We supply furniture and props to photographers' studios, and they keep asking for a small chair to seat a toddler on or to dress a set.
We want our own child's wooden chair for this, painted, with the look of old country turned work.

1. Volume: 300 a year, in batches of about 25.
2. Child: a toddler, with an adult within reach. Seat top 220 to 280 mm above the floor, at least 200 mm of seat depth in front of the back, and a back at least 240 mm high above the seat.
3. Carton: the chair ships whole in our stock carton, 320 × 320 × 600 mm inside.
4. Mass: 2 kg at most. Assistants carry it by the back with one hand.
5. Strength: 500 N down on the seat; 100 N rearward at the top of the back, with the feet held; 100 N sideways at any foot, as when a dragged chair catches.
6. Standing: all four feet within 1 mm of one plane.
7. Fingers: no opening between members of 7 to 12 mm.
8. Rooms: heated studios and stores, 30 to 65 % relative humidity through the year. Joints must stay tight.
9. Appearance: blue paint, worn through at the edges. No screw, plug or other fixing may show on the seat's top or from the front. The paint must meet EN 71-3.
10. Cost: €95 a chair for material and labour, and no more than €1,000 for jigs and tooling.
11. Maker: a small furniture workshop with saws, planers, a spindle moulder, a steam box, a veneer press, CNC and copy lathes, a CNC router, a mortiser, drill presses and a spray booth. Local suppliers offer solid timber, boards, bent laminations, metalwork, upholstery and fittings.

# The design

## What the loads ask

The 500 N on the seat is the easy case. The two 100 N cases are harder, because they act on long levers:

- **Back:** the push acts 264 mm above the seat, so 100 N × 0.264 m = 26.4 N m reaches the seat.
- **Foot:** a leg 237 mm long that gets no help from its neighbours brings 100 N × 0.237 m = 23.7 N m to its seat joint.

The joints in the seat therefore decide the design. Humidity and the ban on visible fixings decide how they are made.

## Sticks in a seat, or posts that run through

| Choice | Taken | Rejected, and why |
|---|---|---|
| Frame | Legs and back fixed separately into the seat | Rear legs that run up as back posts: straight ones leaning 8° put their feet 252 × tan 8° = 35 mm ahead of the point where they pass the seat, so the chair tips sooner. Bent ones need special blanks. |
| Legs | Upright | Splayed 10° from the same sockets: 2 × (112 + 237 × tan 10° + 12.5) = 333 mm across the feet, too wide for the carton. Moving the sockets in cures that, but every leg socket is still slanted. |
| Seat | 15 mm birch plywood | Solid beech: about 0.3 % per 1 % of moisture × 6 % × 224 mm = 4 mm of movement between legs that the stretchers hold still. |
| Back frame | One hoop, routed from plywood | Steam-bent beech: formers, straps and setting time for each batch, and springback that shifts the spindle holes. Solid wood sawn to shape: short grain at the corners. |

The seat is 280 mm wide in front, 240 mm behind and 275 mm deep. In bending, 500 N × 224 mm / 4 = 28 N m on a strip 240 × 15 mm gives 3 MPa, which is low for birch plywood: it breaks above 30 MPa.

## Four legs, one stretcher

The front legs stand 224 mm apart. The sides close in by 3.5° toward the rear, but their leg pitch is also 224 mm, so one stretcher serves all four places: two in front and one at each side. A rear stretcher would have to be 27 mm shorter, a second pattern for one place. I leave it out and let the rear seat joints take the sideways load.

The front stretchers sit 67 and 156 mm above the floor and the side ones at 109 mm. The 16 mm sockets in a front leg then have at least 26 mm of wood between them. Each stretcher's nose seats in the drill's point at the leg's axis, which sets the leg pitch without measuring.

## Blind in front, wedged behind

Each leg carries the seat on a 34 mm shoulder. If one front leg took all 500 N, the ring outside its socket (377 mm²) would see 1.3 MPa.

The front tenons are blind, because the front of the seat is in full view. They are 24.9 mm across and 10.5 mm long, in sockets 11 mm deep, with 4 mm of wood above. The shoulder stops the leg before the tenon reaches the floor of its socket.

A 24 mm seat would allow deep blind sockets at all four legs. It adds 0.070 m² × 9 mm × 700 kg/m³ = 0.44 kg, which takes the chair to about 2.2 kg and over the limit. So the rear tenons go right through 15 mm, are wedged from above, sanded flush and painted over. They come up behind the hoop's posts, where they are seen least.

For 23.7 N m, the tenon pulls against the shoulder's edge with 23.7 / 0.017 = 1.4 kN. Over π × 22 × 15 mm less the ends of the slit, about 980 mm² of glue, that is 1.4 MPa. The hole is 22 mm, which leaves 6.6 mm to the hoop's mortise and 7.9 mm to the seat's edge.

## A back that can be pushed and lifted

Three turned spindles stand between the seat and the hoop's crown. The hoop leans 8° and the spindles 3°, so at the seat the spindles stand 23 mm behind the posts. Part of a rearward push then becomes thrust in the spindles and pull in the posts.

If the three spindles took the whole push in bending, each would carry 8.8 N m at its 15.9 mm foot, or 22 MPa. That is well within beech, which breaks at about 100 MPa.

The lower ends of the hoop and spindles go through the seat and are wedged from below, since the chair is carried by its back. The spindles stand 52 mm apart at the seat and fan out by 2°. The gaps between them stay above 28 mm.

## Materials and processes

| Piece | Per chair | Material | Process, and what it asks |
|---|---|---|---|
| Seat | 1 | Birch plywood | CNC routed with leg holes and mortises, so these stand square to the sheet; slanted spindle holes bored in a jig |
| Hoop | 1 | Birch plywood | Routed flat from the same sheet, then stood feet up for its tenons; spare length below the shoulders |
| Front legs, left and right | 2 | Beech | CNC turned; stretcher sockets bored in a V-block jig |
| Rear leg | 2 | Beech | Same profile up to the tenon; slit, then bored in a jig that keys in the slit |
| Stretcher | 4 | Beech | CNC turned with both tenons |
| Spindle | 3 | Beech | CNC turned with both tenons; lower one slit |
| Wedges, three widths | 7 | Beech | Routed from strip, grain from head to tip |

The cost aim settles much of this: one sheet thickness, one leg profile, one stretcher, and simple jigs as the only special tooling. Plywood sheet, beech, PVA glue and water-based paint are bought. There is no hardware.

## Gluing up in an order that leaves room

1. Join the front legs with their two stretchers, then add the side stretchers and rear legs. Clamp until the noses seat.
2. Press the seat onto the four tenons. Wedge the rear two and sand them flush now, because the hoop's posts will stand only 4 mm in front of them.
3. Glue the spindles into the seat.
4. Lower the hoop straight down. Over a 12 mm tenon, the slanted spindles must rock less than 0.2°; 0.1 mm of play in 15 mm of seat allows 0.38°.
5. Wedge the posts, then the spindles, from below.
6. Cure on a flat table, then sand, paint and rub through.

## Check against the brief

| Need | Verdict |
|---|---|
| Seat height 220 to 280 mm | Met: 252 mm |
| Seat depth 200 mm | Met: 225 mm to the posts |
| Back 240 mm high | Met: 277 mm |
| Seat for a toddler, with an adult within reach | Missed: the chair tips too easily, backward, forward and sideways, as set out below |
| Carton | Met: 280 × 279 × 529 mm, in 320 × 320 × 600 mm |
| 2 kg | To be tested: estimate 1.75 kg |
| 500 N on the seat | Met by the sums above for a load between the legs; at the front and side edges the chair tips first, which stays open until the feet are set farther out |
| 100 N on the back | To be tested. Without help from the glue, a spindle's foot presses on its hole with up to 6 × 8,800 / (16 × 15²) = 15 MPa, more than beech bears well across the grain. Before release, the share that the posts' 14 × 12 mm tenons and the hoop's sockets can take must be worked out; if it is too small, the spindles need thicker feet. |
| 100 N at a foot | To be tested; the rear joint relies on its glue and shoulder |
| Feet within 1 mm | To be tested on each chair; all legs are one length |
| No 7 to 12 mm opening | Met: the smallest is 26 mm, between front and side stretchers at a leg |
| Joints tight at 30 to 65 % humidity | To be tested |
| No fixing in view | To be tested: the rear tenons may print through the paint; if they do, they must become blind, and the mass of a thicker seat be saved elsewhere |
| EN 71-3 | To be confirmed by the paint's certificate |
| €95, and €1,000 for tooling | Not costed; served by the shared parts and simple jigs. Material, labour and each jig must be priced before release. |
| 300 a year, in batches of about 25 | Not shown: a batch has 25 × 11 = 275 turned pieces, and their lathe time has to be worked out |

A weak spot that I don't accept:

- **Tipping:** upright legs give a short base. With a 150 N child at mid-seat, about 40 N rearward at the crown tips the chair, and an adult within reach may not catch it. The seat's front edge also stands about 22 mm ahead of where the feet touch the floor, so a child perched there can tip it forward. The seat's sides stand up to about 20 mm outside the feet, with the same risk. Before any chair goes to a studio, the legs must rake to set the feet farther out in front, behind and at the sides, inside the carton's 320 mm, and the chair must pass a tipping test with a child's weight. The carton leaves at most 35 mm more at each end. With child and chair at 167 N, that adds 167 × 35 / 516 = 11 N at the crown, so the chair would tip at about 50 N, and the test must show whether this is enough. Still to be worked out are the angle, leg sockets and shoulders slanted to suit and clear of the hoop's mortises, longer stretchers, and a new gluing order, since tenons that lean toward each other can't be pressed into the seat together. The model still has the upright legs.

Weak spots that I accept:
- **Hoop sockets:** only about 2.4 mm of wood stands beside them, and less at their mouths, where the crown's edges are rounded.
- **Hoop wedges:** the mortises open 0.6 mm from the rear legs, so these wedges need a narrow drift.
- **Spindle tops:** their shoulders stop just short of the crown, and glue and paint fill the gap.
- **Plywood edges:** the plies can show where the paint is rubbed through.

design.py (build123d, millimetres) builds the pieces and their assembly, and ends with product, the parts list, where each made piece names the folder of its shop programs. Its other words: bodies: what moves as one, the first standing still; joins: how the copies of a body hold; order: each copy with the way it comes from, and how far; carries: the load of its use; yearly: how many are made in a year; spec: the ratings, loads, sizes and flows of such a product.

FILE: design.py
"""Child's chair: plywood seat and hoop, turned beech legs, stretchers and spindles."""
from math import cos, radians, sin, tan

from build123d import *


PLY = 15  # birch plywood, for seat and hoop
EDGE_R = 1.5
SEAT_Z = 252

# Glued round tenons: diameter of the socket, length of the tenon, length of its tapered nose
FRONT_TENON = (25, 10.5, 0)  # blind: stretchers brace a front leg both ways
REAR_TENON = (22, PLY, 0)  # through the seat and wedged, then sanded flush and painted over
STRETCHER_TENON = (16, 17, 1)
FOOT_TENON = (16, PLY + 1.5, 1)  # a spindle's lower end, through the seat and wedged from below
TOP_TENON = (9, 12, 1)  # a spindle's upper end
GLUE_GAP = 0.1  # off the tenon's diameter
GLUE_ROOM = 0.5  # under the tenon's end
LEAD_IN = 0.5  # off the radius at the nose
POINT = tan(radians(31))  # slope of a 118 degree drill point
DRILL_START = 5  # clear of the wood, above a hole's mouth

# Glued wedges: the head is thicker than the kerf, so it closes the glue gap and spreads the tenon tight in the seat
KERF, KERF_DEPTH = 2.5, 11
WEDGE_L, WEDGE_HEAD, WEDGE_TIP = 10, 3, 2.2
WEDGE_PLAY = 0.4  # off the width of the hole

# Outlines are corners: (x, y, the radius that rounds the corner).
SEAT_W, SEAT_REAR_W = 280, 240
SEAT_FRONT, SEAT_REAR = -141, 134
SEAT_SIDE = [(SEAT_W / 2, SEAT_FRONT, 48), (SEAT_W / 2, -62, 250),
             (SEAT_REAR_W / 2, 25, 250), (SEAT_REAR_W / 2, SEAT_REAR, 24)]

# Legs; in a turning, x is the radius and y runs along the axis
LEG_H = SEAT_Z - PLY
LEG_D, FOOT_D = 34, 25
BEAD_Z, BEAD_R = 191, 12
LEG_SIDE = [(FOOT_D / 2, 0, 3), (18, 105, 700), (12, 182, 0),  # foot, swell, neck
            (12, 198, 0), (LEG_D / 2, 204, 5), (LEG_D / 2, LEG_H, 0)]  # drum
LEG_PITCH = 224  # across the front and along each side
SIDE_ANGLE = 3.5  # the sides close in toward the rear
FRONT_X, FRONT_Y = LEG_PITCH / 2, -109
REAR_X = FRONT_X - LEG_PITCH * sin(radians(SIDE_ANGLE))
REAR_Y = FRONT_Y + LEG_PITCH * cos(radians(SIDE_ANGLE))

# Back hoop
HOOP_H, HOOP_FOOT_W, HOOP_BAND, HOOP_R = 279, 216, 17, 50
HOOP_Y = 92
HOOP_LEAN, HOOP_SPLAY = 8, 6
MORTISE_X, MORTISE_Y, MORTISE_R = 14, 12, 3.5  # each post is tenoned through the seat and wedged
FOOT_STOCK = PLY + 3  # the posts are drawn on below their shoulders, then cut off there

# Stretchers and spindles, from the ball outward: ring, cove, swell, shoulder
BALL_D = 26
RING = [(8, 8, 0), (12.5, 13, 4), (BALL_D / 2, 16.5, 0.6)]
FRONT_STRETCHER_Z, SIDE_STRETCHER_Z = (67, 156), 109
SOCKET_X = LEG_D / 2  # from a leg's axis to the root of the stretcher's tenon
STRETCHER_L = LEG_PITCH - 2 * SOCKET_X  # between the tenons
STRETCHER_SIDE = [*RING, (8.5, 19, 5), (8.5, 27, 15), (14, 48, 45)]
SPINDLE_L = 259  # from the seat to the top shoulder, which stays just clear of the hoop
SPINDLE_TOP_D, SHOULDER_R = 14, 1  # within the hoop's thickness
SPINDLE_SIDE = [*RING, (8.5, 20.5, 8), (8.5, 35, 50), (13.3, 60, 70)]
SPINDLE_PITCH = 52  # on the seat
SPINDLE_LEAN, SPINDLE_FAN = 3, 2
CROWN_AT = HOOP_H - HOOP_BAND + TOP_TENON[1] / 2 - TOP_TENON[2]  # the top tenons cross the hoop's middle plane here
SPINDLE_Y = HOOP_Y + CROWN_AT * sin(radians(HOOP_LEAN - SPINDLE_LEAN)) / cos(radians(SPINDLE_LEAN))

# Drills: (diameter, depth below the mouth)
# A stretcher's nose seats in the drill's point, which sets the legs' pitch and takes the spare glue
STRETCHER_BIT = (STRETCHER_TENON[0], STRETCHER_TENON[1] - LEAD_IN * POINT)
SEAT_BIT = FOOT_TENON[:2]
HOOP_BIT = (TOP_TENON[0], TOP_TENON[1] + GLUE_ROOM)

# Places in the chair
HOOP_AT = Pos(0, HOOP_Y, SEAT_Z) * Rot(90 - HOOP_LEAN, 0, 0)
SEAT_AT = Pos(0, 0, LEG_H)
SPINDLES_AT = [Pos(i * SPINDLE_PITCH, SPINDLE_Y, SEAT_Z)
               * Rot(-SPINDLE_LEAN, i * SPINDLE_FAN, 0) * Pos(0, 0, SPINDLE_L / 2) for i in (-1, 0, 1)]
LEGS_XY = [(s * x, y) for x, y in ((FRONT_X, FRONT_Y), (REAR_X, REAR_Y)) for s in (-1, 1)]
LEGS_AT = [Pos(x, y) * Rot(0, 0, turn) for (x, y), turn in zip(LEGS_XY, (0, 0, -SIDE_ANGLE, SIDE_ANGLE))]
LEG_HOLES = [(x, y, d, length + GLUE_ROOM)
             for (x, y), (d, length, _) in zip(LEGS_XY, 2 * [FRONT_TENON] + 2 * [REAR_TENON])]
MORTISES_XY = [(s * (HOOP_FOOT_W - HOOP_BAND - PLY * tan(radians(HOOP_SPLAY))) / 2,
                HOOP_Y - PLY / 2 * tan(radians(HOOP_LEAN))) for s in (-1, 1)]  # on the posts' centre lines

# Mouths of holes in each piece's own frame; z points out of the wood
HOOP_SOCKETS = [HOOP_AT.inverse() * at * Pos(0, 0, SPINDLE_L / 2) * Rot(180, 0, 0) for at in SPINDLES_AT]
SEAT_SOCKETS = [SEAT_AT.inverse() * at * Pos(0, 0, -SPINDLE_L / 2) for at in SPINDLES_AT]

# Wedged ends in each piece's own frame; z points out of the wood
LEG_END = Pos(0, 0, SEAT_Z)
SPINDLE_END = Pos(0, 0, -SPINDLE_L / 2 - FOOT_TENON[1]) * Rot(180, 0, 0)
HOOP_ENDS = [HOOP_AT.inverse() * SEAT_AT * Pos(x, y) * Rot(180, 0, 0) for x, y in MORTISES_XY]


def leg_socket(bearing, z):
    return Rot(0, 0, bearing) * Pos(SOCKET_X, 0, z) * Rot(0, 90, 0)


LEFT_SOCKETS = [*(leg_socket(0, z) for z in FRONT_STRETCHER_Z), leg_socket(90 - SIDE_ANGLE, SIDE_STRETCHER_Z)]
RIGHT_SOCKETS = [*(leg_socket(180, z) for z in FRONT_STRETCHER_Z), leg_socket(90 + SIDE_ANGLE, SIDE_STRETCHER_Z)]
REAR_SOCKETS = [leg_socket(-90, SIDE_STRETCHER_Z)]
STANDING = (Align.CENTER, Align.CENTER, Align.MIN)


def outline(corners):
    """The face between the y axis and a run of rounded corners."""
    points = [(x, y) for x, y, _ in corners]
    with BuildSketch() as face:
        Polygon((0, points[0][1]), *points, (0, points[-1][1]), align=None)
        for x, y, radius in corners:
            if radius:
                fillet(face.vertices().sort_by_distance((x, y, 0))[0], radius)
    return face.sketch


def tenon(size, shoulder):
    """The corners of a tenon that stands on a shoulder."""
    socket_d, length, nose = size
    r, end = (socket_d - GLUE_GAP) / 2, shoulder + length
    return [(r, shoulder, 0), (r, end - nose, 0)] + ([(r - LEAD_IN, end, 0)] if nose else [])


def bore(mouths, bit):
    """Drilled holes; a blind one ends in the drill's point."""
    d, depth = bit
    with Locations(*mouths), Locations((0, 0, -depth)):
        Cylinder(d / 2, depth + DRILL_START, align=STANDING, mode=Mode.SUBTRACT)
        Cone(0, d / 2, d / 2 * POINT, align=(Align.CENTER, Align.CENTER, Align.MAX), mode=Mode.SUBTRACT)


def wedge(width):
    with BuildPart() as body:
        with BuildSketch(Plane.XZ):
            add(outline([(WEDGE_TIP / 2, -WEDGE_L, 0), (WEDGE_HEAD / 2, 0, 0)]))
            mirror(about=Plane.YZ)
        extrude(amount=width / 2, both=True)
    return body.part


def kerf(*ends):
    """The slit in a through tenon: cut parallel, and drawn as its wedge has opened it."""
    opening = wedge(LEG_D)
    with Locations(*ends):
        Box(KERF, LEG_D, 2 * KERF_DEPTH, mode=Mode.SUBTRACT)
        add(opening, mode=Mode.SUBTRACT)


def leg_profile(top):
    with BuildSketch() as profile:
        add(outline(LEG_SIDE + tenon(top, LEG_H)))
        with Locations((LEG_D / 2 - BEAD_R, BEAD_Z)):
            Circle(BEAD_R)
        split(bisect_by=Plane.YZ)
    return profile.sketch


def baluster_profile(lower, upper):
    """A ball with a ring, a swell and a tenon on each side."""
    with BuildSketch() as profile:
        add(outline(lower))
        mirror(about=Plane.XZ, mode=Mode.REPLACE)
        add(outline(upper))
        Circle(BALL_D / 2)
        split(bisect_by=Plane.YZ)
    return profile.sketch


def stretcher_profile():
    half = STRETCHER_SIDE + tenon(STRETCHER_TENON, STRETCHER_L / 2)
    return baluster_profile(half, half)


def spindle_profile():
    end = SPINDLE_L / 2
    return baluster_profile(SPINDLE_SIDE + tenon(FOOT_TENON, end),
                            SPINDLE_SIDE + [(SPINDLE_TOP_D / 2, end, SHOULDER_R)] + tenon(TOP_TENON, end))


def seat_profile():
    with BuildSketch() as profile:
        add(outline(SEAT_SIDE))
        mirror(about=Plane.YZ)
    return profile.sketch


def hoop_profile():
    slope = tan(radians(HOOP_SPLAY))
    with BuildSketch() as profile:
        for inset, mode in ((0, Mode.ADD), (HOOP_BAND, Mode.SUBTRACT)):
            x, top = HOOP_FOOT_W / 2 - inset, HOOP_H - inset
            add(outline([(x - FOOT_STOCK * slope, -FOOT_STOCK, 0), (x + top * slope, top, HOOP_R - inset)]), mode=mode)
        mirror(about=Plane.YZ)
    return profile.sketch


def mortise_profile(gap=0):
    with BuildSketch() as profile:
        RectangleRounded(MORTISE_X - gap, MORTISE_Y - gap, MORTISE_R - gap / 2)
    return profile.sketch


def make_seat():
    with BuildPart() as seat:
        extrude(seat_profile(), PLY, dir=(0, 0, 1))
        fillet(seat.edges().filter_by(Plane.XY), EDGE_R)
        for x, y, d, depth in LEG_HOLES:
            with Locations((x, y)):
                Cylinder(d / 2, depth, align=STANDING, mode=Mode.SUBTRACT)
                Cone(d / 2 + LEAD_IN, d / 2, LEAD_IN, align=STANDING, mode=Mode.SUBTRACT)  # leads the tenon in
        with BuildSketch(), Locations(*MORTISES_XY):
            add(mortise_profile())
        extrude(amount=PLY, mode=Mode.SUBTRACT)
        bore(SEAT_SOCKETS, SEAT_BIT)
    return seat.part


def make_hoop():
    with BuildPart() as hoop:
        extrude(hoop_profile(), PLY / 2, both=True)
        fillet(hoop.edges().filter_by(Plane.XY).filter_by_position(Axis.Y, 0, 2 * HOOP_H), EDGE_R)
        split(bisect_by=Plane.XY.rotated((HOOP_LEAN - 90, 0, 0)))  # the shoulders stand flat on the seat
        with BuildSketch(*HOOP_ENDS):
            add(mortise_profile(GLUE_GAP))
        extrude(amount=-PLY)
        kerf(*HOOP_ENDS)  # across the plies, so that the wedge can't part them
        bore(HOOP_SOCKETS, HOOP_BIT)
    return hoop.part


def turned_leg(top, sockets):
    with BuildPart() as leg:
        with BuildSketch(Plane.XZ):
            add(leg_profile(top))
        revolve(axis=Axis.Z)
        bore(sockets, STRETCHER_BIT)
    return leg.part


def make_left_front_leg():
    return turned_leg(FRONT_TENON, LEFT_SOCKETS)


def make_right_front_leg():
    return turned_leg(FRONT_TENON, RIGHT_SOCKETS)


def make_rear_leg():
    with BuildPart() as leg:
        add(turned_leg(REAR_TENON, REAR_SOCKETS))
        kerf(LEG_END)
    return leg.part


def make_stretcher():
    with BuildPart() as stretcher:
        with BuildSketch(Plane.XZ):
            add(stretcher_profile())
        revolve(axis=Axis.Z)
    return stretcher.part


def make_spindle():
    with BuildPart() as spindle:
        with BuildSketch(Plane.XZ):
            add(spindle_profile())
        revolve(axis=Axis.Z)
        kerf(SPINDLE_END)
    return spindle.part


def make_leg_wedge():
    return wedge(REAR_TENON[0] - WEDGE_PLAY)


def make_spindle_wedge():
    return wedge(FOOT_TENON[0] - WEDGE_PLAY)


def make_hoop_wedge():
    return wedge(MORTISE_Y - WEDGE_PLAY)


SIDE_STRETCHERS_AT = [Pos(s * FRONT_X, FRONT_Y, SIDE_STRETCHER_Z) * Rot(0, 0, s * SIDE_ANGLE)
                      * Pos(0, LEG_PITCH / 2) * Rot(-90, 0, 0) for s in (-1, 1)]

if __name__ == "__main__":
    rear_leg, stretcher, spindle = make_rear_leg(), make_stretcher(), make_spindle()
    leg_wedge, spindle_wedge, hoop_wedge = make_leg_wedge(), make_spindle_wedge(), make_hoop_wedge()
    assembly = Compound(children=[
        SEAT_AT * make_seat(),  # Seat-1
        HOOP_AT * make_hoop(),  # Hoop-1
        *[at * spindle for at in SPINDLES_AT],  # Spindle
        LEGS_AT[0] * make_left_front_leg(),  # Left front leg-1
        LEGS_AT[1] * make_right_front_leg(),  # Right front leg-1
        *[at * rear_leg for at in LEGS_AT[2:]],  # Rear leg
        *[Pos(0, FRONT_Y, z) * Rot(0, 90, 0) * stretcher for z in FRONT_STRETCHER_Z],  # Stretcher
        *[at * stretcher for at in SIDE_STRETCHERS_AT],  # Stretcher
        *[at * LEG_END * leg_wedge for at in LEGS_AT[2:]],  # Leg wedge
        *[at * SPINDLE_END * spindle_wedge for at in SPINDLES_AT],  # Spindle wedge
        *[HOOP_AT * end * hoop_wedge for end in HOOP_ENDS],  # Hoop wedge
    ])


def put(copy, at, travel=30):
    """An assembly step along the axis of a place."""
    return {"put": [copy], "from": list(at.z_axis.direction), "travel": travel}


PAINT = "#38739b paint"
LEGS = ["Left front leg-1", "Right front leg-1", "Rear leg-1", "Rear leg-2"]
product = {
    "name": "Child's wooden chair with turned spindles",
    "yearly": 300,
    "pieces": {
        "Seat": {"folder": "seat", "material": "plywood", "finish": PAINT},
        "Hoop": {"folder": "hoop", "material": "plywood", "finish": PAINT},
        "Spindle": {"folder": "spindle", "material": "beech", "finish": PAINT},
        "Left front leg": {"folder": "left_front_leg", "material": "beech", "finish": PAINT},
        "Right front leg": {"folder": "right_front_leg", "material": "beech", "finish": PAINT},
        "Rear leg": {"folder": "rear_leg", "material": "beech", "finish": PAINT},
        "Stretcher": {"folder": "stretcher", "material": "beech", "finish": PAINT},
        "Leg wedge": {"folder": "leg_wedge", "material": "beech", "finish": PAINT},
        "Spindle wedge": {"folder": "spindle_wedge", "material": "beech", "finish": PAINT},
        "Hoop wedge": {"folder": "hoop_wedge", "material": "beech", "finish": PAINT},
    },
    "bodies": {"chair": ["Seat-1"]},
    "joins": [
        ["Hoop-1", "Seat-1", "glue"],
        *[[f"Spindle-{n}", end, "glue"] for n in (1, 2, 3) for end in ("Seat-1", "Hoop-1")],
        *[[leg, "Seat-1", "glue"] for leg in LEGS],
        *[[f"Stretcher-{n}", leg, "glue"] for n in (1, 2) for leg in LEGS[:2]],
        *[["Stretcher-3", leg, "glue"] for leg in LEGS[0::2]],
        *[["Stretcher-4", leg, "glue"] for leg in LEGS[1::2]],
        *[[f"Leg wedge-{n}", f"Rear leg-{n}", "glue"] for n in (1, 2)],
        *[[f"Spindle wedge-{n}", f"Spindle-{n}", "glue"] for n in (1, 2, 3)],
        *[[f"Hoop wedge-{n}", "Hoop-1", "glue"] for n in (1, 2)],
    ],
    "order": [
        {"put": ["Seat-1"]},
        {"group": "underframe", "steps": [  # clamped until the stretchers seat in their sockets
            {"put": ["Left front leg-1"]},
            {"put": ["Stretcher-1", "Stretcher-2"], "from": [1, 0, 0], "travel": 30},
            {"put": ["Right front leg-1"], "from": [1, 0, 0], "travel": 30},
            *[put(f"Stretcher-{n}", at) for n, at in enumerate(SIDE_STRETCHERS_AT, 3)],
            *[put(f"Rear leg-{n}", at) for n, at in enumerate(SIDE_STRETCHERS_AT, 1)],
        ]},
        {"put": ["@underframe"], "from": [0, 0, -1], "travel": 30},
        *[put(f"Leg wedge-{n}", at * LEG_END) for n, at in enumerate(LEGS_AT[2:], 1)],
        *[put(f"Spindle-{n}", at) for n, at in enumerate(SPINDLES_AT, 1)],
        put("Hoop-1", SEAT_AT),  # the spindles, not yet wedged, rock in the seat to follow their sockets
        *[put(f"Hoop wedge-{n}", HOOP_AT * end) for n, end in enumerate(HOOP_ENDS, 1)],
        *[put(f"Spindle wedge-{n}", at * SPINDLE_END) for n, at in enumerate(SPINDLES_AT, 1)],
    ],
    "carries": [{"on": ["Seat-1"], "newtons": 500}],
    "spec": {"size": [280, 280, 530], "loads": [
        {"on": "Hoop-1", "newtons": 100, "way": [0, 1, 0], "at": list((HOOP_AT * Pos(0, CROWN_AT)).position)},
        {"on": "Rear leg-2", "newtons": 100, "way": [-1, 0, 0], "at": [REAR_X, REAR_Y, 0]},  # a foot that catches
    ]},
}
